A start-up serves hospitals and care homes whose cleaners cannot disinfect every bed rail, table and handle between patients. It needs a mobile robot: a driven, wheeled base carrying a collaborative arm that brings a UV-C lamp close to touched surfaces. First units must reach wards soon, and will change with what nurses report. The start-up must be able to replace any joint of the arm itself.

The robot works indoors at 10 to 35 °C and is wiped with disinfectant. It passes ward doors, lifts and ramps, draws up flat against a bed and creeps along it. People may walk in at any time. It must stop for them, and the lamp must go out. Staff charge it by hand from 48 V chargers.

The maker has a general machine shop with sheet-metal work, welding, polymer printing and painting. Suppliers offer castings, forgings, gears, mouldings, extrusions, springs and circuit boards.

| Need | Target or limit |
|---|---|
| Volume | 10 a year |
| Cost to build | about €45,000 |
| Width; length, arm raised | 800 mm; 950 mm at most |
| Mass | 190 kg at most |
| Turning on the spot | within a 1.2 m aisle |
| Payload at the tool face | 7 kg |
| Tool face | ISO 9409-1-50-4-M6 |
| Surfaces treated from above | 600 to 900 mm high, to 250 mm past the front |
| Dose, lamp 70 mm away | 10 mJ/cm² in 4 s |
| Exposure of people | below 30 J/m² a day |
| Speed forward; stopping distance | at least 0.8 m/s; 0.5 m at most |
| Floor | 1 in 12 ramps, 10 mm sills |
| Running time | 4 h at 500 W average |

**Design reasoning**

**What the ward asks of the machine**

Three cases set the sizes. The first is the arm stretched level with 7 kg at its tool face. The second is one wheel carrying half the robot on an uneven floor. At about 170 kg that is 170 × 9.81 / 2 = 834 N. The third is a person entering the room while the lamp burns.

**Sliding up to a bed**

Two driven wheels with castors are cheapest, but to move 300 mm sideways such a base must turn out, drive and turn back beside the bed. Mecanum wheels slide sideways, but meet a sill on small rollers. I choose four wheels that each steer and drive. It costs eight motors, but the base moves in any direction on plain 200 mm wheels.

A motor beside or above the wheel would swing with it and need room in the corner. The drive therefore sits inside the hub: a 200 W frameless motor, a 30:1 planetary reducer and a brake. One L-shaped leg carries each wheel, so the wheel stands directly under its steering axis.

**Wheel and steering loads**

The 1 in 12 ramp takes 170 × 9.81 × 0.083 = 138 N. Rolling drag adds about 33 N, so each wheel needs 171 × 0.1 / 4 = 4.3 N m of its rated 16. On a 10 mm sill the weight acts 44 mm behind the edge. With half the robot on that wheel, this is 834 × 0.044 = 37 N m, just under the drive's 40 N m peak but above the 20 N m for which the hub's reducer is rated.

The leg is 21.5 mm of 6061 with pockets 14 mm deep. With 0.6 side grip, the bending moment at the pockets is 834 × 0.051 + 500 × 0.198 = 141 N m. The ribbed section there has 39,100 mm⁴, so the stress is 141,000 × 14.2 / 39,100 = 51 MPa, far below yield.

A crossed-roller ring holds each leg. Turning a loaded tread on the spot takes about 0.6 × 417 × 0.021 = 5 N m. The steering servo gives 21 N m through its 25:1 gearbox and an 18 to 54 tooth pair. The wheel's cable rises through the middle to a slip ring.

**Three levels and a direct path for the arm**

The chassis plate is 12.7 mm aluminium, 596 × 728 mm. In steel it would weigh about 25 kg more and take the robot past 190 kg. A steel floor plate hangs below it on four posts and keeps the 25 kg battery low. Above, eight posts carry the deck and the control cabinet.

The arm does not stand on the deck. Four posts of its own pass through an opening and carry a 15.9 mm riser plate, so its moment goes straight to the chassis. The arm is at the front and the cabinet at the rear, so they balance each other. Sideways, 7 kg at full reach tips with 7 × 9.81 × 0.51 = 35 N m, and the arm adds about 12. The rest of the robot resists with about 350 N m.

**An arm that can be repaired joint by joint**

A bought arm would be quicker to fit, but would take a large part of the cost aim and go back to its maker for repair. I build six hollow joints in three sizes, two of each. Each is a cartridge with frameless motor, strain wave reducer, brake, two encoders and drive board. One ring of screws holds it in its housing. Planetary reducers of this ratio would need several stages and leave little room for cables through the middle.

The links measure 266 and 324 mm, and the flange lies 155 mm past the wrist. Gravity loads with 7 kg at the flange, arm weights estimated:

- Shoulder: 7 × 9.81 × 0.745 = 51 N m, plus 33 for the arm, against 1.3 × 120 × 0.7 = 109.
- Elbow: 7 × 9.81 × 0.479 = 33 N m, plus 12, against the reducer's 51.
- Forearm roll: about 13 N m with the wrist bent, against 51.
- Wrist bend: 7 × 9.81 × 0.155 = 10.6 N m, about 13 with its own weight, against 14.
- Tool roll: 5 × 9.81 × 0.05 = 2.5 N m with a load 50 mm off the axis, against 14.
- Base: upright, so on a level floor it only accelerates the arm.

The brakes hold 1.7 × 120 = 204, 0.55 × 120 = 66 and 0.32 × 100 = 32 N m. Each value lies above the joint's rating and below its peak limit.

The three joint housings, the upper arm and the forearm are sand-cast A356, with walls of about 4 mm in the hollow parts. The room inside a housing is wider than its throats, which a core forms easily and a cutter does not. Taken as a 45 mm square tube, the upper arm's waist sees 217,000 / 8,250 = 26 MPa at the shoulder's peak torque.

**The lamp, and people near it**

A mercury tube is long and fragile and needs time to warm up. Sixteen 270 nm LEDs take 26 V × 0.8 A = 21 W and give about 0.9 W of UV-C. I estimate 4 mW/cm² at 70 mm, or 2.5 s for the dose. Two small fans cool the finned housing.

At 6 m the lamp gives 0.9 / (π × 6²) = 0.008 W/m², so 30 J/m² takes an hour. Four radars, one on each face, watch out to 6 m. The safety relay lets the lamp burn only while the base stands, a key is turned, the lamps flash and the radars see nobody.

For driving, a laser scanner looks ahead 141 mm above the floor, and two sensors watch for stairs. From 1 m/s, braking at 2 m/s² after 0.1 s takes 1² / (2 × 2) + 0.1 × 1 = 0.35 m, without margin for a slower response.

**Making ten a year**

Tooling would weigh on every unit, so panels and plates are laser-cut and posts and rails are sawn from stock profile. Covers with shape are laser-sintered PA12, painted because they are wiped. Wheel and joint parts are mostly turned, the steering gears and pinions are hobbed, and legs, yokes and gear cases are milled from plate. Only the castings need patterns and only the TPU treads need a mould; all four wheels share it. Motors, reducers, bearings, brakes, encoders, battery, wheel drives, sensors and controllers are bought.

**Cables**

The arm's harness runs through the hollow joints. It is jacketed only where it lies still, and passes each joint as loose cores with a slack loop. The lamp and camera cables run outside the arm, so a tool can be changed without opening a joint. They limit how far the arm may wind.

**Assembly and service**

Posts, wheel units and steering go onto the chassis first, then the floor with its battery, the electrics and the deck. The joints are built as cartridges, two to a housing, and the links are joined from the foot outward. The cabinet and covers come last. A wheel comes off once its leg cover is removed, one plug pulled and six screws undone. The battery slides out sideways once its straps are slackened and a side cover, its sill and one stop are removed.

**Check against the brief**

- Volume: met; the processes suit ten a year.
- Cost: not costed; parts and shop hours must be priced before release. Flat laser-cut panels, shared joint sizes, few moulds and the arm built in-house serve it.
- Width and length: met, 711 and 845 mm over cameras and scanner.
- Mass: met by estimate, 170 kg; to be weighed.
- Turning: met, a 0.98 m circle with the arm upright.
- Payload: not yet shown at the tool face, with reduced acceleration and the lamp head included. The wrist's 13 of 14 N m rests on estimated weights; if the calculated ones take it past 14, the wrist needs a stronger reducer. At 50 mm out the payload falls to 5 kg.
- Tool face: met. It is 63 mm across, as in the standard; at 66 mm, a tool that centres on the outside would not fit. The flange's own fixing screws stand on a 53 mm circle, since on one of 57 mm their heads would run 0.4 mm over the edge.
- Surfaces: met. The worst is 900 mm high, where the lamp's centre reaches about 320 mm past the front.
- Dose: to be tested; estimated at 2.5 s.
- Exposure: not yet met, and to be tested. Above the radar beams only lidar and cameras watch, through the computer. Someone in the bed could be burnt there, so a safety-rated sensor must cover that space and cut the lamp through the relay; how it ignores the moving arm has to be worked out. Beyond 6 m no radar cuts the lamp, and 4 h would give 0.008 × 14,400 = 115 J/m², so its burning time must be limited.
- Speed: met, 9.95 rad/s × 0.1 m = 1.0 m/s forward.
- Stopping: to be tested; 0.35 m calculated.
- Ramps: met on torque. Sills: not yet met, and to be tested, since the hub's reducer is briefly loaded above its rating, only the treads give, and a wheel may lift. The hub needs a reducer that bears the drive's 40 N m peak, which may widen the wheel. At 190 kg the sill would take 41 N m, so the motor's peak must rise too unless weighing rules that out.
- Running time: met on capacity when new, 2,400 Wh / 500 W = 4.8 h; below 2,000 Wh the ageing pack must be replaced.
- Charging by hand: met, by a plug on a lead at the rear. It hangs close to the floor, so it must be stowed in its pocket under the floor plate before driving.
- Joint repair: met, since each cartridge comes out whole, though the harness cores through it must be threaded and joined again.
- Wiping: to be tested on the painted parts and bare aluminium. The cabinet's open grilles need a guard against liquid.
- Room at 10 to 35 °C: no heat sum yet; joint, cabinet and lamp temperatures must be calculated, then measured.
- Contact with the arm: open. Its speed and force limits must be set and measured, and the sensor over the bed must stop it too.

There is no bumper. Sideways and backward travel is held to 0.3 m/s, under the radars' near field. A bed must come inside that field, and someone in between could be crushed, so the base needs contact edges all round that stop the wheels. Drawing up flat is not yet possible: the field halts the base short of the bed until a safe way to mute it is found, and the side cameras, 45 mm outside the covers, must move inward. The wheels reach 39 mm past the front and rear covers and, steered across, 25 mm past the side covers, so a carrier for the edges outside them has to be worked out. Stairs are sensed only ahead, so the map must keep that travel away from them. A map can be wrong, so drop sensors must also look sideways and to the rear, which takes more safe inputs. The safety module's twelve sockets and the relay's seventeen are all in use, so a second module and its wiring have to be worked out.

**Not yet safe at beds and stairs**

The model that follows has none of these four changes yet: the sensor over the bed, the stronger hub reducer, the contact edges and the further drop sensors. Its release waits for all of them and for the open points above.

design.py (build123d, millimetres) builds the pieces and their assembly, and ends with product, the parts list, where each made piece names the folder of its shop programs. Its other words: bodies: what moves as one, the first standing still; joins: how the copies of a body hold; joints: a tree, each at 0 in the pose drawn; couples: gears, screws, belts and cables; rolls: how it runs on the floor; cables: drawn only; order: each copy with the way it comes from, and how far; show: about six seconds of the product at work; along: threaded on before the wire is fixed; yearly: how many are made in a year; spec: the ratings, loads, sizes and flows of such a product; drives: what moves each axis; tools: tool points with their payload; tolerances: datums, sizes and fits that matter, by piece. Part 1 of 5:

FILE: design.py
"""Hospital disinfection robot: four steered hub-drive wheels, a control cabinet and a six-axis arm with a UV-C head."""
import math
from collections import defaultdict, namedtuple
from functools import cache

from build123d import *


# ---------------------------------------------------------------- stock, fits and threads
THIN, SHEET, PANEL, SLAB, THICK, HEAVY = 1.52, 1.9, 3.04, 6.35, 12.7, 15.88
PRESS, SNUG, TIGHT, SLIP, BOND = 0.01, 0.02, 0.03, 0.08, 0.06  # on the diameter: ground journals, hubs that can be drawn off again, hubs that carry torque, pilot play, adhesive gap
RETAIN, FLOAT = 0.03, 0.3  # bearing rings that lie on aluminium are bonded, since heat would loosen a press fit: their play, and the end float of the second bearing
REGISTER, CLOSE_BOND = 0.01, 0.02  # in the arm's joints: play of the two pilots on the reducer, which are turned to suit it as measured, and adhesive gap round the rotor's bearings
LEAD = 0.5  # lead-in chamfer
EDGE_BREAK = 0.3  # on both faces of the laser-cut panels, and round the upper arm's milled face
DOWEL_FLOAT, DOWEL_POSITION = 1, 0.02  # of a pair of dowels: the second one's room along its slot, or the position of both where they stand in round holes
FINE_THREAD = 12  # M12 x 1, of the sensors' bodies (IEC 60947-5-2)
PITCH = {2: 0.4, 2.5: 0.45, 3: 0.5, 4: 0.7, 5: 0.8, 6: 1, 8: 1.25, FINE_THREAD: 1}
TAP_DRILL = {2: 1.6, 2.5: 2.05, 3: 2.5, 4: 3.3, 5: 4.2, 6: 5, 8: 6.8, FINE_THREAD: 11}
CLEARANCE = {2: 2.4, 2.5: 2.9, 3: 3.4, 4: 4.5, 5: 5.5, 6: 6.6, 8: 9}
CAP_HEAD = {2: 3.8, 2.5: 4.5, 3: 5.5, 4: 7, 5: 8.5, 6: 10, 8: 13}  # ISO 4762
CLINCH_HOLE = 5.4  # self-clinching nut M4
BEARINGS = {6801: (12, 21, 5), 6803: (17, 26, 5), 6805: (25, 37, 7), 6815: (75, 95, 10)}  # bore, outside, width

# ---------------------------------------------------------------- base
COVER_X, COVER_Y = 306, 371  # inner faces of the covers
DECK_TOP, FLOOR_Z, CHASSIS_Z = 470, 80, 244
DECK_Z, FLOOR_TOP, CHASSIS_TOP = DECK_TOP - SLAB, FLOOR_Z + SLAB, CHASSIS_Z + THICK
COVER_TOP, LATTICE = DECK_Z - 0.25, 1
ANGLE, ANGLE_WALL = 25, 5
LOWER_POST, DECK_POSTS, ARM_POST = (205, 170), [(258, 150), (118, 322)], 75
SILL_Z, SILL_SCREW = {"side": 99, "end": 94}, {"side": 102, "end": 87}
RAIL_Z, RAIL_SCREWS = 453, {"side": (-223, 0, 223), "end": (-176, 176)}
SILL_FOOT, RAIL_FOOT = 60, {"side": (-205, 100, 205, -100), "end": (-194, -158, 158, 194)}
LAMP_X, LAMP_Z, LAMP_HOLE = 64, 440, 12.2
HOUSING_X, HOUSING_Y, HOUSING_R, HOUSING_WALL = 303, 369, 32, 3.5
HOUSING_ROWS = [(227, 1), (270, 0), (320, 1), (370, 7), (405, 16)]  # height, and how far the wall leans in
HOUSING_END, HOUSING_TABS = (152, 192), [(276, 215), (163, 342)]
TAB_W, TAB_T, TAB_IN, GUSSET, GUSSET_H = 20, 5, 22, 3, 45
BATTERY, STRAP_X, STRAP_W, STRAP_FOOT, STRAP_R = (360, 290, 135), 90, 30, 165, 2
STRAP_GAP, FOAM, FOAM_FITTED, BATTERY_STOP_X = 1.5, 3, 2, 181
PLUG, PLUG_AT, PLUG_TILT, PLUG_PITCH = (48, 36, 16), (-62, -345, 36), 35, 19  # as it hangs on its lead
POCKET_AT, POCKET, POCKET_FOOT = (-50, -275), (50, 36), 24  # where the plug is stowed
LEAD_CLAMP_AT, CHARGE_LEAD, CHARGE_CABLE, LEAD_DROP = (68, -345), 13, 7, 12
CHARGE_HOLE, GLAND, GLAND_HOLE, GLAND_THREAD = (70, -235), 16, 16.3, 12
PLUG_SENSOR_AT, PLUG_SENSOR_L = (POCKET_AT[0], POCKET_AT[1] - POCKET[1] / 2), 40  # over the middle of the pocket
RADAR_Z, RADAR_BACK, RADAR_HEAD, RADAR_D, RADAR_WINDOW = 380, 12.5, 15, 24, 27  # one behind the lattice's middle bar on each face
RADAR_BRACKET_W, RADAR_FOOT = 38, (16, 12)
SCANNER, SCANNER_Y, SCANNER_Z, SCANNER_WINDOW = (80, 80, 95), 344.5, 113, (12, 44)  # it hangs head down in the front cover, and scans 141 above the floor
SCANNER_SCREWS, SCANNER_FOOT, SCANNER_BEND, SCANNER_GAP = (30, (58, 82)), (26, 25), 4, 2
DROP_Z, DROP_TILT, HOOD_W, HOOD_SCREW, HOOD_T, HOOD_PORT = 425, 45, 30, 20, 3, 22  # a drop sensor in line with each front wheel

# ---------------------------------------------------------------- wheel modules
WHEEL_X, WHEEL_Y, WHEEL_R, TREAD_W, TREAD_EDGE = 235, 314, 100, 60, 5
RIM_R, RIM_BORE, RIM_PCD, DISC, HUB_PCD, HUB_DOWEL = 89, 156, 167, 4, 44, 3
RIM_RIB, RIB_W = 92.5, 48  # keys the tread
CROWN = 0.4  # draft of the tread
LEG_X, LEG_T, LEG_W, LEG_DROP, LEG_R, LEG_COVER = 40, 21.5, 103, 55, 32, 2.5
LEG_COVER_SCREWS = (0, 112)  # above the axle
YOKE_Z, YOKE_TOP, YOKE_NOSE, YOKE_R = 203, 225, 58, 42
YOKE_SCREWS, YOKE_DOWELS, CHANNEL, CHANNEL_Z = (-35, -14, 14, 35), (-24.5, 24.5), 10, 209
NECK_PCD, CARRIER_PCD, HUB_STATOR = 66.5, 89, (76, 44, 16)
RING_Z, RING, RING_PCD, RING_HOLES, RING_SINK = 231, (35, 95, 15), (45, 83), 8, 4.4  # crossed-roller ring RU66: M4 through the inner ring, counterbores in the outer
MODULE, GEAR_TEETH, PINION_TEETH, GEAR_Z, GEAR_W, BACKLASH = 1.5, 54, 18, 261, 12, 0.1
GEAR_CENTRES = MODULE * (GEAR_TEETH + PINION_TEETH) / 2
CASE_TOP, CASE_ROOF, SERVO_PCD, SERVO_PILOT, ENCODER_PCD, ENCODER_RING = 287, 5, 34, 26, 48, 38
CASE_SCREWS, CASE_DOWELS = [(36, 38), (-53, 0), (36, -38)], [(48, 29), (48, -29)]
STEER_RATIO, HUB_RATIO = 25, 30
GEAR_BORE, ENCODER_H, SLIP_RING, SLIP_FLANGE, SLIP_STUB = 22, 8, (25, 56), (58, 28, 2.5), 12

# ---------------------------------------------------------------- cabinet
CAB_X, CAB_REAR, CAB_L, CAB_H, BAR = 306, -371, 400, 312, 15
CAB_FRONT, CAB_TOP, CAB_MID = CAB_REAR + CAB_L, DECK_TOP + CAB_H, CAB_REAR + CAB_L / 2
LID_Z = CAB_TOP - PANEL
BAR_X, BAR_Y = CAB_X - PANEL - BAR / 2, CAB_L / 2 - PANEL - BAR / 2
END_SCREWS_Z, SIDE_SCREWS_Z = (493, 624, 754), (510, 722)
GRILLE, GRILLE_SLOT, GRILLE_PITCH, GRILLE_COUNT = (-2, 695), (17, 6), (23.5, 10), (15, 6)
WINDOW = (-330, -4, 502, 662)
WINDOW_SCREWS = [(y, z) for y in (-25, -310) for z in (494, 672)] + [(y, z) for y in (4, -343) for z in (539, 628)]
VENT, VENT_SLOT, VENT_PITCH, VENT_COUNT, VENT_GAP = (-36, 522), (8, 6), (11, 12), (16, 11), 8
STOP_AT, BUTTON_AT, PILOT_LAMP_AT = (-338, 753), (-289, 625), (-289, 643)
D22, CONTROL_DEPTH = 22.3, 42  # mounting hole of IEC 60947-5-1; behind the panel
LIDAR_Y, LIDAR_D, LIDAR_H, PILLAR, PILLAR_H = -306, 103, 72, 43, 50
LIDAR_PINS = [(-44.45, 0), (44.45, 0)]  # 3.5 inches apart
CAMERA_Y, CAMERA_Z, CAMERA_OUT, MOUNT_Z, MOUNT_SCREW = -4, 790, 37, 764, 10
MONITOR_AT, MONITOR_TILT, STAND_SCREW = (163, -155), 4, 90
IMU_AT = (-238, -268)
FAN_X, FAN_Y, FAN_Z, FAN_PITCH, FAN_FOOT = 288, -87, 580, 105, (20, 78)
SIDE_LAMP_Y, SIDE_LAMP_Z = -158, 570  # a blue lamp shines through each vent
DECK_HOLE, FRONT_HOLES, LID_PORTS, LID_PORT = (0, -110, 56), [(-150, 532), (-150, 558)], [(-78, -340), (0, -10)], 26
CONTROLS = {"Brake release key": [(150, 725)], "UV key": [(200, 725)], "Warning lamp": [(-200, 735)]}  # in the front wall

# ---------------------------------------------------------------- arm
ARM_Y, FOOT_Z, SHOULDER_Z, UPPER_ARM, FOREARM, WRIST = 245, 570, 790, 266, 324, 155
LEAN, FOREARM_RISE, TOOL_DIP, TOOL_TURN = 5.8, 11, 51, 17
PEDESTAL, PEDESTAL_TOP, PEDESTAL_SLOPE, RISER, FOOT_D, FOOT_PCD = 230, 608, (12, 46), 200, 160, 142
CAST_WALL, CAP_WALL, PEDESTAL_WALL = 4, 2.5, 3.5
CROTCH_R = 5
NOSE, NOSE_ROUND = 1.25, 0.55  # of a barrel's radius: how far it runs past the crossing, and its rounding
Gear = namedtuple("Gear", "d ring_w brim nose spline cup pcd ring_n out_pcd out_n m band flange flange_t link_pcd link_m stator stator_bore stator_l case bearing brake ratio")
GEAR = {  # hat-type strain wave units and their frameless motors, by catalogue size
    25: Gear(110, 22, 3.3, 12, 85, 64, 102, 12, 77, 16, 4, 8, 88, 9, 46, 6, 85, 48, 30, 91, 6805, 70, 121),
    17: Gear(80, 19, 3, 7.5, 60, 44, 74, 12, 54, 16, 3, 8, 63, 7, 36, 5, 60, 32, 24, 65, 6803, 56, 121),
    14: Gear(70, 16.5, 2.4, 7, 50, 36, 64, 8, 44, 8, 3, 6, 53, 7, 30, 4, 50, 28, 17, 55, 6803, 50, 101)}
Brake = namedtuple("Brake", "h pcd m shaft tube board lead wire bush")
BRAKE = {70: Brake(14, 60, 3, 24, 18, 84, 30, 5, (16, 20, 12)), 56: Brake(12, 50, 2.5, 16, 12, 62, 24, 3.5, (10, 13, 10)), 50: Brake(11, 42, 2.5, 16, 12, 54, 20, 3, (10, 13, 10))}  # by diameter
READER, READER_BOSS, BOARD, BRAKE_RIM, BRAKE_STEP, TUBE_WALL, BUSH_PLAY = 6, 2, 1.6, 2, 1.5, 1.5, 0.04
Family = namedtuple("Family", "pitch rows end behind latch h")
PLUG_FAMILY = {"Micro-Fit": Family(3, 2, 6.65, 4.2, 6.8, 17.4), "Nano-Fit": Family(2.5, 2, 3.5, 3, 6.4, 15.6), "PicoBlade": Family(1.25, 1, 3, 2, 2, 5.7)}  # a header with its plug in, from the middle of its pins
Socket = namedtuple("Socket", "family poles x y latch")
BOARD_SOCKETS = {  # by the brake's diameter; they stand on the half of the board that looks away from the twin joint
    70: {"in": Socket("Micro-Fit", 12, 24, -14, 270), "out": Socket("Micro-Fit", 8, 4, -24, 180), "motor": Socket("Micro-Fit", 8, 24, 15, 90)},
    56: {"in": Socket("Micro-Fit", 8, 17, -9, 270), "out": Socket("Micro-Fit", 6, 2, -17, 180), "motor": Socket("Micro-Fit", 6, 18, 9, 90)},
    50: {"in": Socket("Nano-Fit", 6, 15.2, -8, 0), "out": Socket("PicoBlade", 6, -1, -11, 270), "motor": Socket("Nano-Fit", 8, 15.2, 9.25, 0)}}
ENCODER_PLUG = 240  # where round a drive board
FRONT_FLANGE, CASE_FLANGE, LINK_WALL = 3, 3.5, 6
COLLAR, COLLAR_RELIEF, TIE_SCREW = 1.25, 0.15, (3, 16)  # the motor case's collar round the reducer, and the two screws that tie them
ANCHOR, ANCHOR_EYE, ANCHOR_H, GRIP_H = (8, 6), 4.5, 9.5, 1.4  # where a joint's loose cores are held: on its link, and over its board
Twin = namedtuple("Twin", "size across along slant")
TWIN = {"shoulder": Twin(25, 76, 146, 0.82), "elbow": Twin(17, 76, 112, 0.75), "wrist": Twin(14, 52, 98, 0.75)}  # mouths from the crossing
UPPER_ROWS = [(0, 58.2, 43.2, 30, 26), (8, 58.5, 43.5, 34.5, 30.5), (21, 55.5, 42.3, 34, 30), (34, 50, 39.8, 31.5, 28), (44, 44.5, 36.8, 27, 24), (51, 39.5, 34.2, 21, 19)]  # out from the seam: two heads, two waists
UPPER_WAISTS, UPPER_T, UPPER_PARTING = (95, 195), 51, 9
FOREARM_ROWS = [(120, 0, 0, 43.5, 43.5), (140, 0, 0, 43.5, 43.5), (160, 9, 14, 42, 43), (179, 31, 31, 34, 41), (198, 57, 31, 26, 38), (228, 73, 16, 23, 35), (262, 79, 4, 22, 31), (295, 81, 0, 20.5, 28), (324, 81, 0, 19.5, 26)]  # along, aside, tilt, half width, half height
FOREARM_HEAD = [(38.5, 58), (38.5, 68), (36.5, 86), (31, 104)]
ROUND_CAP = {"shoulder": (76, 60), "elbow": (66, 48), "wrist": (60, 42)}  # cap, opening
COUPLING_D, COUPLING_FROM, COUPLING_SCREW_AT, COUPLING_COLLAR, COUPLING_PCD = 76, 6, 12, 58, 67  # from the forearm's root
SET_SCREW, DIMPLE, DIMPLE_OFFSET = (5, 8, 1.25), 7, 0.3  # ISO 4027: thread, length and tip; its seat
FLANGE_T, FLANGE_D, FLANGE_PCD, SLEEVE_BORE = 9, 63, 53, 40
ISO_PCD, ISO_BORE, ISO_DOWEL = 50, 31.5, 6  # ISO 9409-1-50-4-M6
TOOL_PLATE, UV_AT, UV_BOX, UV_R, EYE_AT, EYE_BOX = 8, (18, 58), (100, 40, 42), 10, (-62, 50), (24, 40, 22)
UV_POCKET, REFLECTOR, GLASS, UV_SCREWS, FIN_SLOT, FIN_PITCH, FIN_DEPTH, PLENUM = (84, 30), 6.35, 2, (46, 6), 5, 7, 23, (27, 4)
PAD, PAD_FITTED, GASKET, GASKET_FITTED, GUARD = 0.5, 0.4, 1.5, 1, 1
TOOL_LEAD, CLIP_H = 5, 6.5  # two cables side by side: the lamp's and the camera's

# ---------------------------------------------------------------- bought boxes: size, where they stand, sockets on top
Unit = namedtuple("Unit", "size level places sockets")
UNITS = {
    "Servo drive": Unit((115, 80, 45), CHASSIS_TOP, [(x, y) for y in (-60, 60) for x in (-210, 210)], 7),
    "Contactor": Unit((66, 45, 60), CHASSIS_TOP, [(x, -125) for x in (-100, 0, 100)], 4),
    "Main fuse": Unit((60, 26, 30), CHASSIS_TOP, [(-100, -200)], 2),
    "Fuse block": Unit((75, 26, 30), CHASSIS_TOP, [(-100, -167)], 5),
    "Minus bar": Unit((60, 20, 20), CHASSIS_TOP, [(100, -182)], 4),
    "Converter": Unit((130, 80, 40), CHASSIS_TOP, [(60, -255)], 5),
    "Safety module": Unit((84, 52, 30), CHASSIS_TOP, [(-182, 132)], 12),
    "Arm controller": Unit((170, 280, 150), DECK_TOP, [(140, -190)], 4),
    "Computer": Unit((170, 220, 90), DECK_TOP, [(-145, -230)], 13),
    "Safety relay": Unit((62, 100, 100), DECK_TOP, [(-2, -280)], 17),
    "Standby battery": Unit((62, 76, 110), DECK_TOP, [(-2, -185)], 2),
    "Network switch": Unit((90, 60, 30), DECK_TOP, [(-190, -60)], 4),
    "UV driver": Unit((70, 50, 30), DECK_TOP, [(-78, -40)], 4),
    "Inertial sensor": Unit((26, 30, 14), CAB_TOP, [IMU_AT], 1)}
EAR, EAR_T, SOCKET, SOCKET_PITCH = 12, 3, (11, 14, 6), (15, 18)
EAR_SCREW = {CHASSIS_TOP: (4, 12), DECK_TOP: (4, 8), CAB_TOP: (3, 6)}
POWER_BOARD, POWER_HOLES, POWER_LIFT, FUSE_PEG = (150, 100), (68, 43), 10, (-15, 16.5)

X, Y, Z = Vector(1, 0, 0), Vector(0, 1, 0), Vector(0, 0, 1)
UP = (Align.CENTER, Align.CENTER, Align.MIN)


# ================================================================ sketches and holes
def polar(r, angle):
    return r * math.cos(math.radians(angle)), r * math.sin(math.radians(angle))


def circle_of(pcd, count, start=0):
    return [polar(pcd / 2, start + 360 * k / count) for k in range(count)]


def four(x, y):
    return [(-x, -y), (x, -y), (-x, y), (x, y)]


def mirrored(half):
    """A whole outline from its right half."""
    return half + [(-p[0], *p[1:]) for p in reversed(half) if p[0]]


def eased(points, round_off):
    """For each corner (x, y, size): where its chamfer or radius starts, its middle, and where it ends."""
    for before, corner, after in zip([points[-1], *points], points, [*points[1:], points[0]]):
        at, size = Vector(*corner[:2]), corner[2] if len(corner) > 2 else 0
        a, b = ((Vector(*p[:2]) - at).normalized() for p in (before, after))
        half = math.acos(max(-1, min(1, a.dot(b)))) / 2
        reach = size / math.tan(half) if round_off and size else size
        middle = at + (a + b).normalized() * (size / math.sin(half) - size) if round_off and size else None
        yield at + a * reach, middle, at + b * reach


def plan(points, round_off=True):
    """A flat outline; a third number is that corner's radius."""
    corners, edges = list(eased(points, round_off)), []
    for (start, middle, end), (onward, _, _) in zip(corners, corners[1:] + corners[:1]):
        if (end - start).length > 1e-6:
            edges.append(Edge.make_line(start, end) if middle is None else Edge.make_three_point_arc(start, middle, end))
        if (onward - end).length > 1e-6:
            edges.append(Edge.make_line(end, onward))
    face = Face(Wire(edges))
    return face if face.normal_at().Z > 0 else -face


def half_section(points, round_off=False):
    """The section of a round piece, (radius, z); a third number is that corner's chamfer."""
    return Plane.XZ * plan(points, round_off)


def ring(bore, outside, z0, z1, edge=0):
    return half_section([(bore / 2, z0, edge if bore else 0), (outside / 2, z0, edge), (outside / 2, z1, edge), (bore / 2, z1, edge if bore else 0)])


def belt_round(circles):
    """The outline that a belt takes round these circles (x, y, r), anticlockwise."""
    spans = []
    for (x0, y0, r0), (x1, y1, r1) in zip(circles, circles[1:] + circles[:1]):
        side = math.degrees(math.atan2(y1 - y0, x1 - x0) - math.acos((r0 - r1) / math.hypot(x1 - x0, y1 - y0)))
        spans.append((side, Vector(x0, y0) + Vector(*polar(r0, side)), Vector(x1, y1) + Vector(*polar(r1, side))))
    edges = []
    for (side, start, end), (following, onward, _), (x, y, r) in zip(spans, spans[1:] + spans[:1], circles[1:] + circles[:1]):
        middle = Vector(x, y) + Vector(*polar(r, side + (following - side) % 360 / 2))
        edges += [Edge.make_line(start, end), Edge.make_three_point_arc(end, middle, onward)]
    return Face(Wire(edges))


def dowel_slot(d, pair):
    """The seat of a pair's second dowel: close across, and free along the line between the two."""
    first, second = (Vector(*p) for p in pair)
    half = (second - first).normalized() * DOWEL_FLOAT / 2
    return belt_round([(p.X, p.Y, (d + SNUG) / 2) for p in (second - half, second + half)])


def gear_outline(teeth):
    """Involute teeth, 20 degrees, one of them on +x."""
    pitch = MODULE * teeth / 2
    base, tip, root = pitch * math.cos(math.radians(20)), pitch + MODULE, pitch - 1.25 * MODULE
    involute = lambda r: math.tan(a := math.acos(min(1, base / r))) - a
    half = lambda r: math.degrees((math.pi * MODULE / 2 - BACKLASH) / 2 / pitch + involute(pitch) - involute(r))
    radii, edges = [root + (tip - root) * k / 5 for k in range(6)], []
    for k in range(teeth):
        at, step = 360 * k / teeth, 360 / teeth
        rising = [Vector(*polar(r, at - half(r))) for r in radii]
        falling = [Vector(*polar(r, at + half(r))) for r in reversed(radii)]
        edges += [Edge.make_spline(rising), Edge.make_three_point_arc(rising[-1], polar(tip, at), falling[0]), Edge.make_spline(falling),
                  Edge.make_three_point_arc(falling[-1], polar(root, at + step / 2), polar(root, at + step - half(root)))]
    return Face(Wire(edges))


Bore = namedtuple("Bore", "at along d depth tap tap_depth sink ream blind")


def plain(d, at, along, depth, blind=False):
    return Bore(Vector(at), along, d, depth, 0, 0, 0, 0, blind)


def clear(m, at, along, depth):
    return plain(CLEARANCE[m], at, along, depth)


def sunk(m, at, along, depth):
    return clear(m, at, along, depth)._replace(sink=round(2.24 * m + 0.1, 1))  # ISO 10642


def tapped(m, at, along, depth, blind=True):
    return Bore(Vector(at), along, TAP_DRILL[m], depth + 3 * PITCH[m] * blind, m, depth, 0, 0, blind)


def reamed(d, at, along, depth, blind=True):
    return Bore(Vector(at), along, round(d - 0.2, 1), depth + 0.5 * blind, 0, depth, 0, d, blind)


def drill(holes):
    """Cuts these holes into the piece that is being built."""
    alike = defaultdict(list)
    for hole in holes:
        alike[hole[2:]].append(Plane(hole.at, z_dir=hole.along))
    for (d, depth, tap, tap_depth, sink, ream, blind), planes in alike.items():
        r, wide, end = d / 2, (tap or ream or d) / 2, depth + 0.2 * (not blind)
        mouth = [(0, -1), (sink / 2, -1), (sink / 2, 0), (r, sink / 2 - r)] if sink else [(0, -0.2), (wide, -0.2)]
        bottom = [(wide, tap_depth), (r, tap_depth)] * (wide > r) + [(r, end), (0, end + 0.6 * r)] if blind else [(wide, end), (0, end)]
        cutter = Solid.revolve(half_section(mouth + bottom), 360, Axis.Z)
        add([plane * cutter for plane in planes], mode=Mode.SUBTRACT)


def female(m, at, along, depth):
    """A bought unit's tapped hole, for the parts list."""
    return {"male": False, "d": m, "pitch": PITCH.get(m, 1.27), "from": list(Vector(at)), "to": list(Vector(at) + along * depth)}


def threads_of(holes):
    return [female(h.tap, h.at, h.along, h.tap_depth) for h in holes if h.tap]


# ================================================================ standard parts
def screw_with_head(m, length, head, key, key_floor, start=0):
    with BuildPart() as screw:
        revolve(half_section([(0, -length), (m / 2, -length, 0.1 * m), (m / 2, start), *head]), Axis.Z)
        with BuildSketch(Plane.XY.offset(key_floor)):
            RegularPolygon(key / 2, 6, major_radius=False)
        extrude(amount=m, mode=Mode.SUBTRACT)
    return screw.part


@cache
def make_cap_screw(m, length):
    key = {2: 1.5, 2.5: 2, 3: 2.5, 4: 3, 5: 4, 6: 5, 8: 6}[m]
    return screw_with_head(m, length, [(CAP_HEAD[m] / 2, 0), (CAP_HEAD[m] / 2, m, 0.1 * m), (0, m)], key, 0.45 * m)


@cache
def make_button_screw(m, length):
    r, h = 0.95 * m, 0.55 * m
    return screw_with_head(m, length, [(r, 0), (r, 0.15 * h), (0.8 * r, 0.62 * h), (0.45 * r, h), (0, h)], {2.5: 1.5, 3: 2, 4: 2.5, 5: 3}[m], 0.3 * h)


@cache
def make_sunk_screw(m, length):
    return screw_with_head(m, length, [(1.12 * m, 0), (0, 0)], {3: 2, 4: 2.5, 5: 3, 6: 4, 8: 5}[m], -0.44 * m, start=-0.62 * m)


@cache
def make_set_screw(m, length, tip):
    with BuildPart() as screw:
        revolve(half_section([(0, -length), (tip / 2, -length), (m / 2, (m - tip) / 2 - length), (m / 2, 0, 0.1 * m), (0, 0)]), Axis.Z)
        with BuildSketch():
            RegularPolygon(m / 4, 6, major_radius=False)
        extrude(amount=-0.6 * m, mode=Mode.SUBTRACT)
    return screw.part


def make_round(bore, outside, z0, z1, edge=0):
    with BuildPart() as part:
        revolve(ring(bore, outside, z0, z1, edge), Axis.Z)
    return part.part


@cache
def make_dowel(d, length):
    return make_round(0, d, 0, length, 0.1 * d)


def race(number):
    bore, outside, _ = BEARINGS[number]
    return bore + 0.32 * (outside - bore)


@cache
def make_inner_ring(number):
    return make_round(BEARINGS[number][0], race(number), 0, BEARINGS[number][2], 0.3)


@cache
def make_outer_ring(number):
    return make_round(race(number) + 0.1, BEARINGS[number][1], 0, BEARINGS[number][2], 0.3)


def vee(r, z0, z1):
    """The race of a crossed-roller bearing, upward."""
    return [(r, z0), (r, (z0 + z1) / 2 - 2), (r + 2, (z0 + z1) / 2), (r, (z0 + z1) / 2 + 2), (r, z1)]


@cache
def make_tripod_screw(length):
    """1/4-20 UNC button screw."""
    return screw_with_head(6.35, length, [(5.5, 0), (5.5, 0.6), (4.4, 2.2), (2.6, 3.3), (0, 3.3)], 3.97, 1)


@cache
def make_grommet(hole):
    wall = SLAB if hole == DECK_HOLE[2] else PANEL
    with BuildPart() as grommet:
        r = hole / 2
        revolve(half_section([(r - 3, -2, 0.8), (r + 1.5, -2, 1), (r + 1.5, 0), (r, 0), (r, wall), (r + 2.5, wall), (r + 2.5, wall + 2, 1), (r - 3, wall + 2, 0.8)]), Axis.Z)
    return grommet.part


@cache
def make_gland(cable_d):
    """M16 x 1.5, tightened on its cable; the wall's face is z = 0."""
    bore = cable_d / 2 + 0.1
    with BuildPart() as gland:
        revolve(half_section([(bore, -GLAND_THREAD), (GLAND / 2, -GLAND_THREAD, LEAD), (GLAND / 2, 5.5), (10.5, 5.5), (10.5, 25, 3), (bore, 25)]), Axis.Z)
        with BuildSketch():
            RegularPolygon(9.5, 6, major_radius=False)
            Circle(bore, mode=Mode.SUBTRACT)
        extrude(amount=3.5)
    return gland.part


@cache
def make_clinch_nut():
    return make_turned([(2, -0.9), (CLINCH_HOLE / 2, -0.9), (CLINCH_HOLE / 2, 0), (3.95, 0), (3.95, 2), (2, 2)])


# ================================================================ frame: plates, posts and rails under the covers
CORNERS = four(WHEEL_X, WHEEL_Y)
RISER_Z = FOOT_Z - HEAVY
ARM_POSTS = [(x, ARM_Y + y) for x, y in four(ARM_POST, ARM_POST)]
ALL_DECK_POSTS = [p for at in DECK_POSTS for p in four(*at)]
BARS = [(x, CAB_MID + y) for x, y in four(BAR_X, BAR_Y)]
FACES = [("end", 0, COVER_Y), ("side", 90, COVER_X), ("end", 180, COVER_Y), ("side", 270, COVER_X)]  # rear, right, front, left
RAIL_HOLE_IN = 14


def turned_by(angle, x, y):
    return (Rot(Z=angle) * Pos(x, y)).position.X, (Rot(Z=angle) * Pos(x, y)).position.Y


def inward(x, y):
    """The way from a steering axis to its pinion."""
    return math.degrees(math.atan2(-math.copysign(1, y), -math.copysign(1, x)))


def about_corner(corner, points):
    return [tuple(a + b for a, b in zip(corner, turned_by(inward(*corner), *p))) for p in points]


def ears_of(name):
    length, width, _ = UNITS[name].size
    reach = length / 2 + EAR / 2
    return four(reach, width / 2 - 20) if width > 150 else [(-reach, 0), (reach, 0)]


def unit_holes(level, top, depth):
    return [tapped(EAR_SCREW[level][0], (x + dx, y + dy, top), -Z, depth, False) for name, unit in UNITS.items() if unit.level == level for x, y in unit.places for dx, dy in ears_of(name)]


POST_CORE = TAP_DRILL[8]


def post_section():
    """40 x 40 profile with 8 mm slots: its outline, and the four corner voids round its core bore."""
    side = [(20, -19), (20, -4.1), (15.7, -4.1), (15.7, -10.2), (13, -10.2), (7.5, -4.7), (7.5, 4.7), (13, 10.2), (15.7, 10.2), (15.7, 4.1), (20, 4.1), (20, 19)]
    quarter_turns = lambda points: [[(x, y), (-y, x), (-x, -y), (y, -x)][k] for k in range(4) for x, y in points]
    voids = quarter_turns([(12.5, 12.5), (17.5, 12.5), (17.5, 17.5), (12.5, 17.5)])
    return quarter_turns(side), [voids[k:k + 4] for k in range(0, 16, 4)]


POST_LENGTH = {"lower": CHASSIS_Z - FLOOR_TOP, "deck": DECK_Z - CHASSIS_TOP, "arm": RISER_Z - CHASSIS_TOP}


def post_holes(kind):
    return [tapped(8, (0, 0, 0), Z, 22), tapped(8, (0, 0, POST_LENGTH[kind]), -Z, 22)]


@cache
def make_post(kind):
    outline, voids = post_section()
    with BuildPart() as post:
        extrude(plan(outline), POST_LENGTH[kind])
        extrude([plan(void) for void in voids], POST_LENGTH[kind], mode=Mode.SUBTRACT)
        Cylinder(POST_CORE / 2, POST_LENGTH[kind], align=UP, mode=Mode.SUBTRACT)
        drill(post_holes(kind))
    return post.part


FLOOR_OUTLINE = mirrored([(116, -369, 8), (116, -226, 15), (150, -192, 15), (262, -192, 15), (304, -150, 15), (304, 150, 15), (262, 192, 15), (150, 192, 15), (116, 226, 15), (116, 369, 8)])
PLUG_FOOT = [(POCKET_AT[0] + x, POCKET_AT[1] + POCKET_FOOT - 8) for x in (-15, 15)]
LEAD_CLAMP_SCREW = (LEAD_CLAMP_AT[0], LEAD_CLAMP_AT[1] + 15)
STOP_FEET = four(BATTERY_STOP_X + RAIL_HOLE_IN, SILL_FOOT)
SCANNER_FEET = [(x, SCANNER_Y - SCANNER_FOOT[0]) for x in (-SCANNER_FOOT[1], SCANNER_FOOT[1])]
FLOOR_HOLES = ([clear(8, (x, y, SLAB), -Z, SLAB) for x, y in four(*LOWER_POST)] + [tapped(FINE_THREAD, (*PLUG_SENSOR_AT, SLAB), -Z, SLAB, False)]
               + [tapped(6, (x, y, SLAB), -Z, SLAB, False) for x, y in four(STRAP_X, STRAP_FOOT) + SCANNER_FEET]
               + [tapped(4, (*turned_by(angle, x, RAIL_HOLE_IN - out), SLAB), -Z, SLAB, False) for _, angle, out in FACES for x in (-SILL_FOOT, SILL_FOOT)]
               + [tapped(4, (x, y, SLAB), -Z, SLAB, False) for x, y in [*PLUG_FOOT, LEAD_CLAMP_SCREW, *STOP_FEET]])


@cache
def make_floor_plate():
    with BuildPart() as plate:
        with BuildSketch():
            add(plan(FLOOR_OUTLINE))
            with Locations(CHARGE_HOLE):
                Circle(GLAND_HOLE / 2, mode=Mode.SUBTRACT)
        extrude(amount=SLAB)
        drill(FLOOR_HOLES)
    return plate.part


CHASSIS = (2 * (HOUSING_X - 5), 2 * (HOUSING_Y - 5), HOUSING_R)
CHASSIS_WINDOWS = [(0, -180, 70, 50), (0, ARM_Y, 90, 170), (0, 100, 250, 60), (-60, -270, 70, 70)]
RING_SEAT, RING_HOLE = RING_Z + RING[2] - CHASSIS_Z, 68
GEAR_SCREWS, RING_SCREWS = (circle_of(pcd, RING_HOLES, 180 / RING_HOLES) for pcd in RING_PCD)
RADAR_FEET = [turned_by(angle, x, RADAR_BACK + RADAR_FOOT[0] - out) for _, angle, out in FACES for x in (-RADAR_FOOT[1], RADAR_FOOT[1])]
CHASSIS_HOLES = ([clear(8, (x, y, 0), Z, THICK) for x, y in four(*LOWER_POST) + ALL_DECK_POSTS + ARM_POSTS]
                 + [tapped(4, (x, y, 0), Z, THICK, False) for corner in CORNERS for x, y in about_corner(corner, RING_SCREWS + CASE_SCREWS)]
                 + [reamed(4, (x, y, 0), Z, THICK, False) for corner in CORNERS for x, y in about_corner(corner, CASE_DOWELS)]
                 + [tapped(4, (x, y, 0), Z, THICK, False) for tab in HOUSING_TABS for x, y in four(*tab)]
                 + [tapped(4, (x, y, 0), Z, THICK, False) for x, y in RADAR_FEET]
                 + [tapped(3, (x, y, 0), Z, THICK, False) for x, y in four(*POWER_HOLES)]
                 + [h._replace(along=Z) for h in unit_holes(CHASSIS_TOP, 0, THICK)])


@cache
def make_chassis_plate():
    with BuildPart() as plate:
        with BuildSketch():
            RectangleRounded(*CHASSIS)
            for x, y, length, width in CHASSIS_WINDOWS:
                with Locations((x, y)):
                    RectangleRounded(length, width, 12, mode=Mode.SUBTRACT)
            with Locations(*CORNERS):
                Circle(RING_HOLE / 2, mode=Mode.SUBTRACT)
        extrude(amount=THICK)
        with Locations(*CORNERS):
            Cylinder((RING[1] + SLIP) / 2, RING_SEAT, align=UP, mode=Mode.SUBTRACT)
        drill(CHASSIS_HOLES)
    return plate.part


RAIL_FEET = [turned_by(angle, x, RAIL_HOLE_IN - out) for kind, angle, out in FACES for x in RAIL_FOOT[kind]]
FAN_FEET = [(side * (FAN_X - FAN_FOOT[0]), FAN_Y + y) for side in (-1, 1) for y in (-FAN_FOOT[1], FAN_FOOT[1])]
DECK_HOLES = ([sunk(8, (x, y, SLAB), -Z, SLAB) for x, y in ALL_DECK_POSTS]
              + [sunk(4, (x, y, SLAB), -Z, SLAB) for x, y in RAIL_FEET] + [sunk(5, (x, y, 0), Z, SLAB) for x, y in BARS]
              + [tapped(4, (x, y, SLAB), -Z, SLAB, False) for x, y in FAN_FEET] + unit_holes(DECK_TOP, SLAB, SLAB))


@cache
def make_deck():
    with BuildPart() as deck:
        with BuildSketch():
            RectangleRounded(2 * (COVER_X + 3), 2 * (COVER_Y + 3), 3)
            with Locations((0, ARM_Y)):
                RectangleRounded(RISER - 4, RISER - 4, 3, mode=Mode.SUBTRACT)
            with Locations(DECK_HOLE[:2]):
                Circle(DECK_HOLE[2] / 2, mode=Mode.SUBTRACT)
        extrude(amount=SLAB)
        drill(DECK_HOLES)
    return deck.part


ANGLE_LENGTH = {"side sill": 250, "end sill": 210, "side rail": 480, "end cleat": 56, "battery stop": 150}


def angle_holes(name):
    """One leg lies along +y on its plate, the other along +z against the cover."""
    kind, role = name.split()
    feet = [clear(4, (x, RAIL_HOLE_IN, 0), Z, ANGLE_WALL) for x in (-SILL_FOOT, SILL_FOOT)]
    if role == "stop":
        return feet
    if role == "sill":
        return feet + [tapped(4, (x * SILL_SCREW[kind], 0, SILL_Z[kind] - FLOOR_TOP), Y, ANGLE_WALL, False) for x in (-1, 0, 1)]
    middle = RAIL_SCREWS[kind][-1] if role == "cleat" else 0
    on_it = lambda places: [x - middle for x in places if abs(x - middle) < ANGLE_LENGTH[name] / 2]
    return ([tapped(4, (x, RAIL_HOLE_IN, 0), Z, ANGLE_WALL, False) for x in on_it(RAIL_FOOT[kind])]
            + [tapped(4, (x, 0, DECK_Z - RAIL_Z), Y, ANGLE_WALL, False) for x in on_it(RAIL_SCREWS[kind])])


@cache
def make_angle(name):
    with BuildPart() as angle:
        extrude(Plane.YZ * plan([(0, 0), (ANGLE, 0), (ANGLE, ANGLE_WALL), (ANGLE_WALL, ANGLE_WALL), (ANGLE_WALL, ANGLE), (0, ANGLE)]), ANGLE_LENGTH[name] / 2, both=True)
        drill(angle_holes(name))
    return angle.part


# ================================================================ covers
COVER_OUTLINE = {"side": [(170, 85, 25), (208, 282, 18), (COVER_Y + 4, 368, 35), (COVER_Y + 4, COVER_TOP, 1)],
                 "end": [(126, 80, 22), (178, 348, 15), (COVER_X - 0.5, 396, 25), (COVER_X - 0.5, COVER_TOP, 1)]}
HEXAGON = {"side": [(0, 109), (86, 162), (86, 267), (0, 318)], "end": [(0, 132), (79, 175), (79, 263), (0, 307)]}
FACETS = {"side": [[(238, 470), (210, 317), (347, 388, 25), (347, 470)], [(16, 470), (16, 336), (128, 269), (183, 300), (214, 470)], [(5, 80), (205, 206), (205, 80)]],
          "end": [[(197, 470), (181, 381), (280, 414, 20), (280, 470)], [(160, 470), (141, 367), (35, 328), (18, 338), (18, 437), (43, 437), (61, 470)], [(22, 75), (155, 156), (155, 75)]]}
SCANNER_OPENING = mirrored([(SCANNER[0] / 2 + SCANNER_GAP, z, 2) for z in (SCANNER_Z - SCANNER_GAP, SCANNER_Z + SCANNER[2] + SCANNER_GAP)])
HOODS, HOOD_OUT = [(x, DROP_Z) for x in (-WHEEL_X, WHEEL_X)], 15
HOOD_PORT_UP = HOOD_OUT * math.tan(math.radians(DROP_TILT))
HOOD_HOLES = [tapped(3, (x + aside, z + HOOD_OUT / 2, PANEL), -Z, PANEL, False) for x, z in HOODS for aside in (-HOOD_SCREW, HOOD_SCREW)]


@cache
def make_cover(kind, front=False):
    with BuildPart() as cover:
        with BuildSketch():
            add(plan(mirrored(COVER_OUTLINE[kind])))
            with Locations((0, RADAR_Z)):
                Circle(RADAR_WINDOW / 2, mode=Mode.SUBTRACT)  # the lattice closes it, and lets the radar through
            with Locations([(x, RAIL_Z) for x in RAIL_SCREWS[kind]] + [(x * SILL_SCREW[kind], SILL_Z[kind]) for x in (-1, 0, 1)]):
                Circle(CLEARANCE[4] / 2, mode=Mode.SUBTRACT)
            if kind == "end":
                with Locations((-LAMP_X, LAMP_Z), (LAMP_X, LAMP_Z)):
                    Circle(LAMP_HOLE / 2, mode=Mode.SUBTRACT)
            if front:
                add(plan(SCANNER_OPENING), mode=Mode.SUBTRACT)
                with Locations([(x, z + HOOD_PORT_UP + 1) for x, z in HOODS]):
                    Circle(HOOD_PORT / 2, mode=Mode.SUBTRACT)
        extrude(amount=PANEL)
        drill(HOOD_HOLES if front else [])
    return cover.part


@cache
def make_lattice(kind, front=False):
    with BuildPart() as lattice:
        with BuildSketch():
            add(plan(mirrored(COVER_OUTLINE[kind])))
            add(plan(mirrored(HEXAGON[kind])), mode=Mode.SUBTRACT)
            for facet in FACETS[kind]:
                add([plan([(side * p[0], *p[1:]) for p in facet]) for side in (-1, 1)], mode=Mode.SUBTRACT)
            with Locations([(x, RAIL_Z) for x in RAIL_SCREWS[kind]] + [(0, SILL_Z[kind])]):
                Circle(CLEARANCE[4] / 2, mode=Mode.SUBTRACT)
            if front:
                add(plan(SCANNER_OPENING), mode=Mode.SUBTRACT)
        extrude(amount=LATTICE)
    return lattice.part


def housing_section(z, inset):
    x, y = HOUSING_X - inset, HOUSING_Y - inset
    return Plane.XY.offset(z) * plan([(100 + inset, 100 + inset), (x, 100 + inset), (x, y, HOUSING_R), (100 + inset, y)])


@cache
def make_corner_housing(hand):
    bottom = HOUSING_ROWS[0][0]
    with BuildPart() as housing:
        loft([housing_section(z, lean) for z, lean in HOUSING_ROWS])
        loft([housing_section(z, lean + HOUSING_WALL) for z, lean in HOUSING_ROWS], mode=Mode.SUBTRACT)
        extrude(housing_section(bottom, 2), HOUSING_WALL)  # stiffening lip
        extrude(housing_section(bottom, 8), HOUSING_WALL, mode=Mode.SUBTRACT)
        with Locations((*HOUSING_END, 0)):
            Box(200, 200, DECK_TOP, align=Align.MIN, mode=Mode.INTERSECT)
        for (x, y), out, wall in zip(HOUSING_TABS, (X, Y), (HOUSING_X, HOUSING_Y)):  # a tab between two gussets
            side, reach = Plane((x, y, CHASSIS_TOP), x_dir=out, z_dir=out.cross(Z)), wall - 2 - out.dot(Vector(x, y))
            extrude(side * plan([(-TAB_IN, 0), (reach, 0), (reach, GUSSET_H), (reach - 3, GUSSET_H), (-TAB_IN, TAB_T)]), TAB_W / 2, both=True)
            extrude(side * plan([(-TAB_IN, TAB_T), (reach - 3, TAB_T), (reach - 3, GUSSET_H), (-TAB_IN, GUSSET_H)]), TAB_W / 2 - GUSSET, both=True, mode=Mode.SUBTRACT)
        drill([clear(4, (x, y, CHASSIS_TOP), Z, TAB_T) for x, y in HOUSING_TABS])
        if hand == "left":
            mirror(about=Plane.YZ, mode=Mode.REPLACE)
    return housing.part


@cache
def make_panel_lamp():
    """12 mm lamp, push switch or sensor with a threaded body; the panel's face is z = 0."""
    with BuildPart() as lamp:
        revolve(half_section([(0, -24), (6, -24, 1), (6, 0), (8.5, 0), (8.5, 1.5), (6, 3), (3, 4), (0, 4)]), Axis.Z)
    return lamp.part


@cache
def make_panel_nut(thread):
    with BuildPart() as nut:
        with BuildSketch():
            RegularPolygon(thread / 2 + 2.5, 6 if thread < 20 else 12, major_radius=False)
            Circle(thread / 2, mode=Mode.SUBTRACT)
        extrude(amount=3)
    return nut.part


# ================================================================ battery and electrics
def bent_section(line, thickness, radius):
    """The section of a bent strip whose one face follows the line; the metal lies to its left."""
    near, far = [], []
    for k, point in enumerate(line):
        ways = [(Vector(*b) - Vector(*a)).normalized() for a, b in zip(line[max(k - 1, 0):k + 1], line[max(k - 1, 0) + 1:k + 2])]
        left = sum((Z.cross(w) for w in ways), Vector()) * thickness
        turn = ways[0].cross(ways[-1]).Z
        near.append((*point, 0 if len(ways) == 1 else radius + thickness * (turn > 0)))
        far.append((point[0] + left.X, point[1] + left.Y, 0 if len(ways) == 1 else radius + thickness * (turn < 0)))
    return plan(near + far[::-1])


STRAP_LINE = mirrored([(-STRAP_FOOT - 12, 0), (-BATTERY[1] / 2 - STRAP_GAP, 0), (-BATTERY[1] / 2 - STRAP_GAP, BATTERY[2] + FOAM_FITTED)])
STRAP_HOLES = [clear(6, (x, 0, 0), Z, SHEET) for x in (-STRAP_FOOT, STRAP_FOOT)]


@cache
def make_battery_strap():
    with BuildPart() as strap:
        extrude(Plane.XZ * bent_section(STRAP_LINE, SHEET, STRAP_R), STRAP_W / 2, both=True)
        drill(STRAP_HOLES)
    return strap.part


@cache
def make_foam_strip():
    with BuildPart() as strip:
        Box(STRAP_W, BATTERY[1] - 10, FOAM, align=UP)
    return strip.part


BATTERY_SOCKET_Z, BATTERY_SIGNAL_X = 95, -50


@cache
def make_battery():
    """With the straps slackened and a side cover, its sill and one stop off, it slides out between the posts."""
    with BuildPart() as pack:
        Box(*BATTERY, align=UP)
        fillet(pack.edges().filter_by(Axis.Z), 8)
        with Locations([(x, -BATTERY[1] / 2, BATTERY_SOCKET_Z) for x in (BATTERY_SIGNAL_X, -15, 20)]):
            Box(26, 12, 20, mode=Mode.SUBTRACT)  # signal, power and charge sockets
    return pack.part


def socket_places(name):
    """In rows, as many to a row as the box's length takes."""
    count, (along, across) = UNITS[name].sockets, SOCKET_PITCH
    in_row = min(count, (UNITS[name].size[0] - SOCKET[0]) // along + 1)
    return [((k % in_row - (in_row - 1) / 2) * along, (k // in_row - (count - 1) // in_row / 2) * across) for k in range(count)]


@cache
def make_unit(name):
    """A bought box with two mounting ears and keyed sockets."""
    length, width, height = UNITS[name].size
    with BuildPart() as unit:
        Box(length, width, height, align=UP)
        fillet(unit.edges().filter_by(Axis.Z), 3)
        Box(length + 2 * EAR, width - 8, EAR_T, align=UP)
        drill([clear(EAR_SCREW[UNITS[name].level][0], (x, y, 0), Z, EAR_T) for x, y in ears_of(name)])
        with Locations([(x, y, height) for x, y in socket_places(name)]):
            Box(*SOCKET, align=UP)
        if width >= 80 and length >= 100:
            with Locations([(x, y * (width / 4 + 6), height - 3) for x in range(15 - length // 2, length // 2 - 10, 14) for y in (-1, 1)]):
                Box(6, width / 2 - 22, 3, align=UP, mode=Mode.SUBTRACT)  # cooling ribs
    return unit.part


@cache
def make_power_board():
    with BuildPart() as board:
        with BuildSketch():
            RectangleRounded(*POWER_BOARD, 3)
            with Locations(*four(*POWER_HOLES)):
                Circle(1.6, mode=Mode.SUBTRACT)
            with Locations(FUSE_PEG):
                Circle(1.2, mode=Mode.SUBTRACT)  # for the peg of the ATO fuse holder
        extrude(amount=BOARD)
    return board.part


@cache
def make_board_spacer():
    return make_round(3.2, 6, 0, POWER_LIFT)


POCKET_DROP = PLUG[2] + FOAM_FITTED
PLUG_LINE = [(POCKET_FOOT, 0), (0, 0), (0, -POCKET_DROP), (-POCKET[1], -POCKET_DROP)]  # foot, back and shelf
PLUG_CLEAR = [clear(4, (x - POCKET_AT[0], y - POCKET_AT[1], 0), -Z, SHEET) for x, y in PLUG_FOOT]


@cache
def make_plug_bracket():
    """A pocket under the floor plate: for driving, the plug is pushed into it flat, over a foam pad, 60 above the floor."""
    with BuildPart() as bracket:
        extrude(Plane.YZ * bent_section(PLUG_LINE, SHEET, STRAP_R), POCKET[0] / 2, both=True)
        drill(PLUG_CLEAR)
    return bracket.part


@cache
def make_pocket_pad():
    with BuildPart() as pad:
        Box(POCKET[0] - 4, STRAP_W, FOAM, align=UP)
        chamfer(pad.edges().filter_by(Axis.X).group_by(Axis.Z)[-1], FOAM / 2)
    return pad.part


@cache
def make_lead_clamp():
    """A cushioned loop clamp under z = 0; the lead runs along x."""
    r, tab = CHARGE_LEAD / 2, LEAD_CLAMP_SCREW[1] - LEAD_CLAMP_AT[1]
    with BuildPart() as clamp:
        with BuildSketch(Plane.YZ):
            with Locations((0, -LEAD_DROP)):
                Circle(r + 2)
            add(plan([(4, 0), (4, 6 - LEAD_DROP), (6.5, 6 - LEAD_DROP), (6.5, -2), (tab + 6, -2), (tab + 6, 0)]))
            with Locations((0, -LEAD_DROP)):
                Circle(r, mode=Mode.SUBTRACT)
        extrude(amount=6, both=True)
        drill([clear(4, (0, tab, 0), -Z, 2)])
    return clamp.part

@cache
def make_charge_plug():
    with BuildPart() as plug:
        Box(*PLUG)
        fillet(plug.edges().filter_by(Axis.X), 2)
        with Locations([(-PLUG[0] / 2, y) for y in (-8, 8)]):
            Box(24, 12, 10, mode=Mode.SUBTRACT)
        drill([clear(3, (0, y, -PLUG[2] / 2), Z, PLUG[2]) for y in (-PLUG_PITCH / 2, PLUG_PITCH / 2)])
    return plug.part


@cache
def make_plug_sensor():
    """Its face, z = 0, lies flush in the roof of the pocket."""
    return make_round(0, 12, 0, PLUG_SENSOR_L, LEAD)


# ================================================================ radars, scanner and drop sensors
RADAR_H = RADAR_Z - CHASSIS_TOP
RADAR_LINE = [(-RADAR_FOOT[0] - 9, 0), (0, 0), (0, RADAR_H + RADAR_BRACKET_W / 2)]
RADAR_BRACKET_HOLES = [clear(4, (-RADAR_FOOT[0], y, 0), Z, SHEET) for y in (-RADAR_FOOT[1], RADAR_FOOT[1])] + [plain(D22, (0, 0, RADAR_H), -X, SHEET)]


@cache
def make_radar_bracket():
    with BuildPart() as bracket:
        extrude(Plane.XZ * bent_section(RADAR_LINE, SHEET, STRAP_R), RADAR_BRACKET_W / 2, both=True)
        drill(RADAR_BRACKET_HOLES)
    return bracket.part


@cache
def make_presence_sensor():
    """Its flat face stands in the cover's window, 0.5 behind the lattice; the bracket's face is z = 0."""
    return make_turned([*CONTROL_BODY, (15, 3, LEAD), (RADAR_D / 2, 3), (RADAR_D / 2, RADAR_HEAD, 1), (0, RADAR_HEAD)])


SCANNER_LIFT, SCANNER_AXIS = SCANNER_Z - FLOOR_TOP, SCANNER[1] / 2
SCANNER_HOLES = [tapped(5, (0, y, z), X, 8) for y in (-SCANNER_SCREWS[0], SCANNER_SCREWS[0]) for z in SCANNER_SCREWS[1]]
SCANNER_LINE = [(-SCANNER_FOOT[0] - 14, 0), (0, 0), (0, SCANNER_LIFT + SCANNER[2] - 2)]
SCANNER_BRACKET_HOLES = [clear(6, (-SCANNER_FOOT[0], y, 0), Z, PANEL) for y in (-SCANNER_FOOT[1], SCANNER_FOOT[1])] + [clear(5, h.at + Z * SCANNER_LIFT, -X, PANEL) for h in SCANNER_HOLES]
SCANNER_CONE = [(SCANNER_AXIS - 9, SCANNER_WINDOW[0]), (SCANNER_AXIS - 3, SCANNER_WINDOW[1])]


@cache
def make_scanner_bracket():
    with BuildPart() as bracket:
        extrude(Plane.XZ * bent_section(SCANNER_LINE, PANEL, SCANNER_BEND), SCANNER[0] / 2, both=True)
        drill(SCANNER_BRACKET_HOLES)
    return bracket.part


@cache
def make_scanner():
    """It looks along +x, with its back on x = 0."""
    (width, depth, height), ((low_r, low), (high_r, high)) = SCANNER, SCANNER_CONE
    with BuildPart() as scanner:
        extrude(Plane.XY.offset(high) * plan([(0, -width / 2, 3), (depth, -width / 2, 30), (depth, width / 2, 30), (0, width / 2, 3)]), height - high)
        add(Pos(SCANNER_AXIS, 0) * Solid.revolve(half_section([(0, 0), (low_r + 1, 0, 2), (low_r + 1, low), (low_r - 2, low), (high_r - 2, high), (0, high)]), 360, Axis.Z))
        drill(SCANNER_HOLES)
    return scanner.part


@cache
def make_scanner_window():
    return make_turned([*SCANNER_CONE, *[(r - 2, z) for r, z in SCANNER_CONE[::-1]]])


DROP_FACE = Plane((0, 0, HOOD_OUT), x_dir=X, z_dir=Vector(0, *polar(1, 90 + DROP_TILT)))


@cache
def make_drop_hood():
    """Aims its sensor at the floor 500 ahead of the wheel's contact; the cover is z = 0, +y is up."""
    toe, brow, top = -HOOD_OUT / math.tan(math.radians(DROP_TILT)), DROP_FACE.from_local_coords((0, 18, 0)), HOOD_PORT_UP + 20
    with BuildPart() as hood:
        extrude(Plane.YZ * plan([(toe + 1.5, 0), (top, 0), (top, 10, 6), (brow.Y, brow.Z, 3), (toe + 1.5, 1.5)]), HOOD_W / 2, both=True)
        with BuildSketch():
            with Locations((0, HOOD_OUT / 2)):
                RectangleRounded(2 * HOOD_SCREW + 10, 14, 4)
        extrude(amount=MOUNT_T)
        drill([plain(LAMP_HOLE, DROP_FACE.origin, -DROP_FACE.z_dir, HOOD_T), plain(24, DROP_FACE.offset(-HOOD_T - 0.2).origin, -DROP_FACE.z_dir, 40)])  # room for the nut's socket
        drill([clear(3, (x, HOOD_OUT / 2, 0), Z, MOUNT_T) for x in (-HOOD_SCREW, HOOD_SCREW)])
    return hood.part


# ================================================================ wheel: round pieces stand on the axle, +z toward the leg
HALF = TREAD_W / 2
BOND_LINE = [(RIM_R, -HALF), (RIM_R, -RIB_W / 2), (RIM_RIB, -RIB_W / 2), (RIM_RIB, RIB_W / 2), (RIM_R, RIB_W / 2), (RIM_R, HALF)]
TREAD = [(WHEEL_R - CROWN, -HALF, TREAD_EDGE), (WHEEL_R, 0), (WHEEL_R - CROWN, HALF, TREAD_EDGE), *BOND_LINE[::-1]]
RIM = [(RIM_BORE / 2, -HALF, LEAD), *BOND_LINE, (RIM_BORE / 2, HALF, LEAD)]
RIM_SCREWS = circle_of(RIM_PCD, 8, 5)
RIM_HOLES = [tapped(3, (x, y, side * HALF), Z * -side, 8) for x, y in RIM_SCREWS for side in (-1, 1)]
SPIGOT_R, DISC_FACE = (RIM_BORE - SLIP) / 2, HALF + DISC
OUTER_DISC = [(0, -DISC_FACE - 0.5), (44, -DISC_FACE - 0.5), (44, -DISC_FACE), (RIM_R, -DISC_FACE, LEAD), (RIM_R, -HALF), (SPIGOT_R, -HALF), (SPIGOT_R, 2 - HALF, LEAD),
              (10 - SLIP / 2, 2 - HALF), (10 - SLIP / 2, 4 - HALF, LEAD), (0, 4 - HALF)]
HUB_SCREWS, HUB_PIN = circle_of(HUB_PCD, 6, 10), polar(HUB_PCD / 2, 160)
OUTER_DISC_HOLES = ([sunk(3, (x, y, -DISC_FACE), Z, DISC) for x, y in RIM_SCREWS] + [sunk(4, (x, y, -DISC_FACE - 0.5), Z, DISC + 2.5) for x, y in HUB_SCREWS]
                    + [reamed(HUB_DOWEL - PRESS, (*HUB_PIN, -DISC_FACE - 0.5), Z, DISC + 2.5, False)])
# Inside the wheel: main bearing, carrier, motor shaft and spacer
WHEEL_BEARING_Z, WHEEL_SEAT = 22, (BEARINGS[6815][1] + RETAIN) / 2
INNER_DISC = [(WHEEL_SEAT, 21, LEAD), (52, 21, LEAD), (52, HALF - 2), (SPIGOT_R, HALF - 2, LEAD), (SPIGOT_R, HALF), (RIM_R, HALF), (RIM_R, DISC_FACE, LEAD), (44, DISC_FACE, LEAD),
              (44, WHEEL_BEARING_Z + 10 + FLOAT), (WHEEL_SEAT, WHEEL_BEARING_Z + 10 + FLOAT)]
INNER_DISC_HOLES = [sunk(3, (x, y, DISC_FACE), -Z, DISC) for x, y in RIM_SCREWS]
NECK_R, NECK_END, CARRIER_FACE, CARRIER_WALL = (BEARINGS[6815][0] - RETAIN) / 2, LEG_X + 3, -6, (14, 20)
BRAKE_PILOT = (50 + SLIP) / 2
CARRIER = [((HUB_STATOR[0] + BOND) / 2, CARRIER_FACE, LEAD), (50, CARRIER_FACE, LEAD), (50, 18, LEAD), (40.3, 18), (40.3, WHEEL_BEARING_Z), (NECK_R, WHEEL_BEARING_Z), (NECK_R, NECK_END, LEAD),
           (25.5, NECK_END, LEAD), (25.5, 26), (BRAKE_PILOT, 25), (BRAKE_PILOT, CARRIER_WALL[1]), (11.5, CARRIER_WALL[1]), (11.5, 19), (13 + RETAIN / 2, 19), (13 + RETAIN / 2, CARRIER_WALL[0], 0.3),
           (36, CARRIER_WALL[0]), (36, 13), ((HUB_STATOR[0] + BOND) / 2, 13)]
HUB_LEAD, HUB_WIRE, HUB_CABLE = 31, 5, 7  # three phases of 1 mm2 leave through the carrier's neck, so far above the axle; beyond the plug the brake and encoder cores join them
HUB_BRAKE_SCREWS = circle_of(BRAKE[50].pcd, 3)
CARRIER_HOLES = ([tapped(4, (x, y, CARRIER_FACE), Z, 9) for x, y in circle_of(CARRIER_PCD, 6)] + [tapped(4, (x, y, NECK_END), -Z, 11) for x, y in circle_of(NECK_PCD, 6, 30)]
                 + [tapped(2.5, (x, y, CARRIER_WALL[0]), Z, 6, False) for x, y in HUB_BRAKE_SCREWS] + [plain(HUB_WIRE + 2, (-HUB_LEAD, 0, NECK_END), -Z, NECK_END - CARRIER_WALL[0])])
HUB_NOSE, NOSE_BEARING_Z = 10, -9  # the magnets turn between the 6801 in the reducer and the 6803 in the carrier
HUB_SEATS = (HUB_NOSE + TIGHT, BEARINGS[6801][0] + PRESS, BEARINGS[6803][0] + PRESS, BRAKE[50].shaft + SNUG, BRAKE[50].shaft - RETAIN)  # sun, two bearings, brake hub, bonded encoder ring
HUB_RING_Z = CARRIER_WALL[1] + BRAKE[50].h
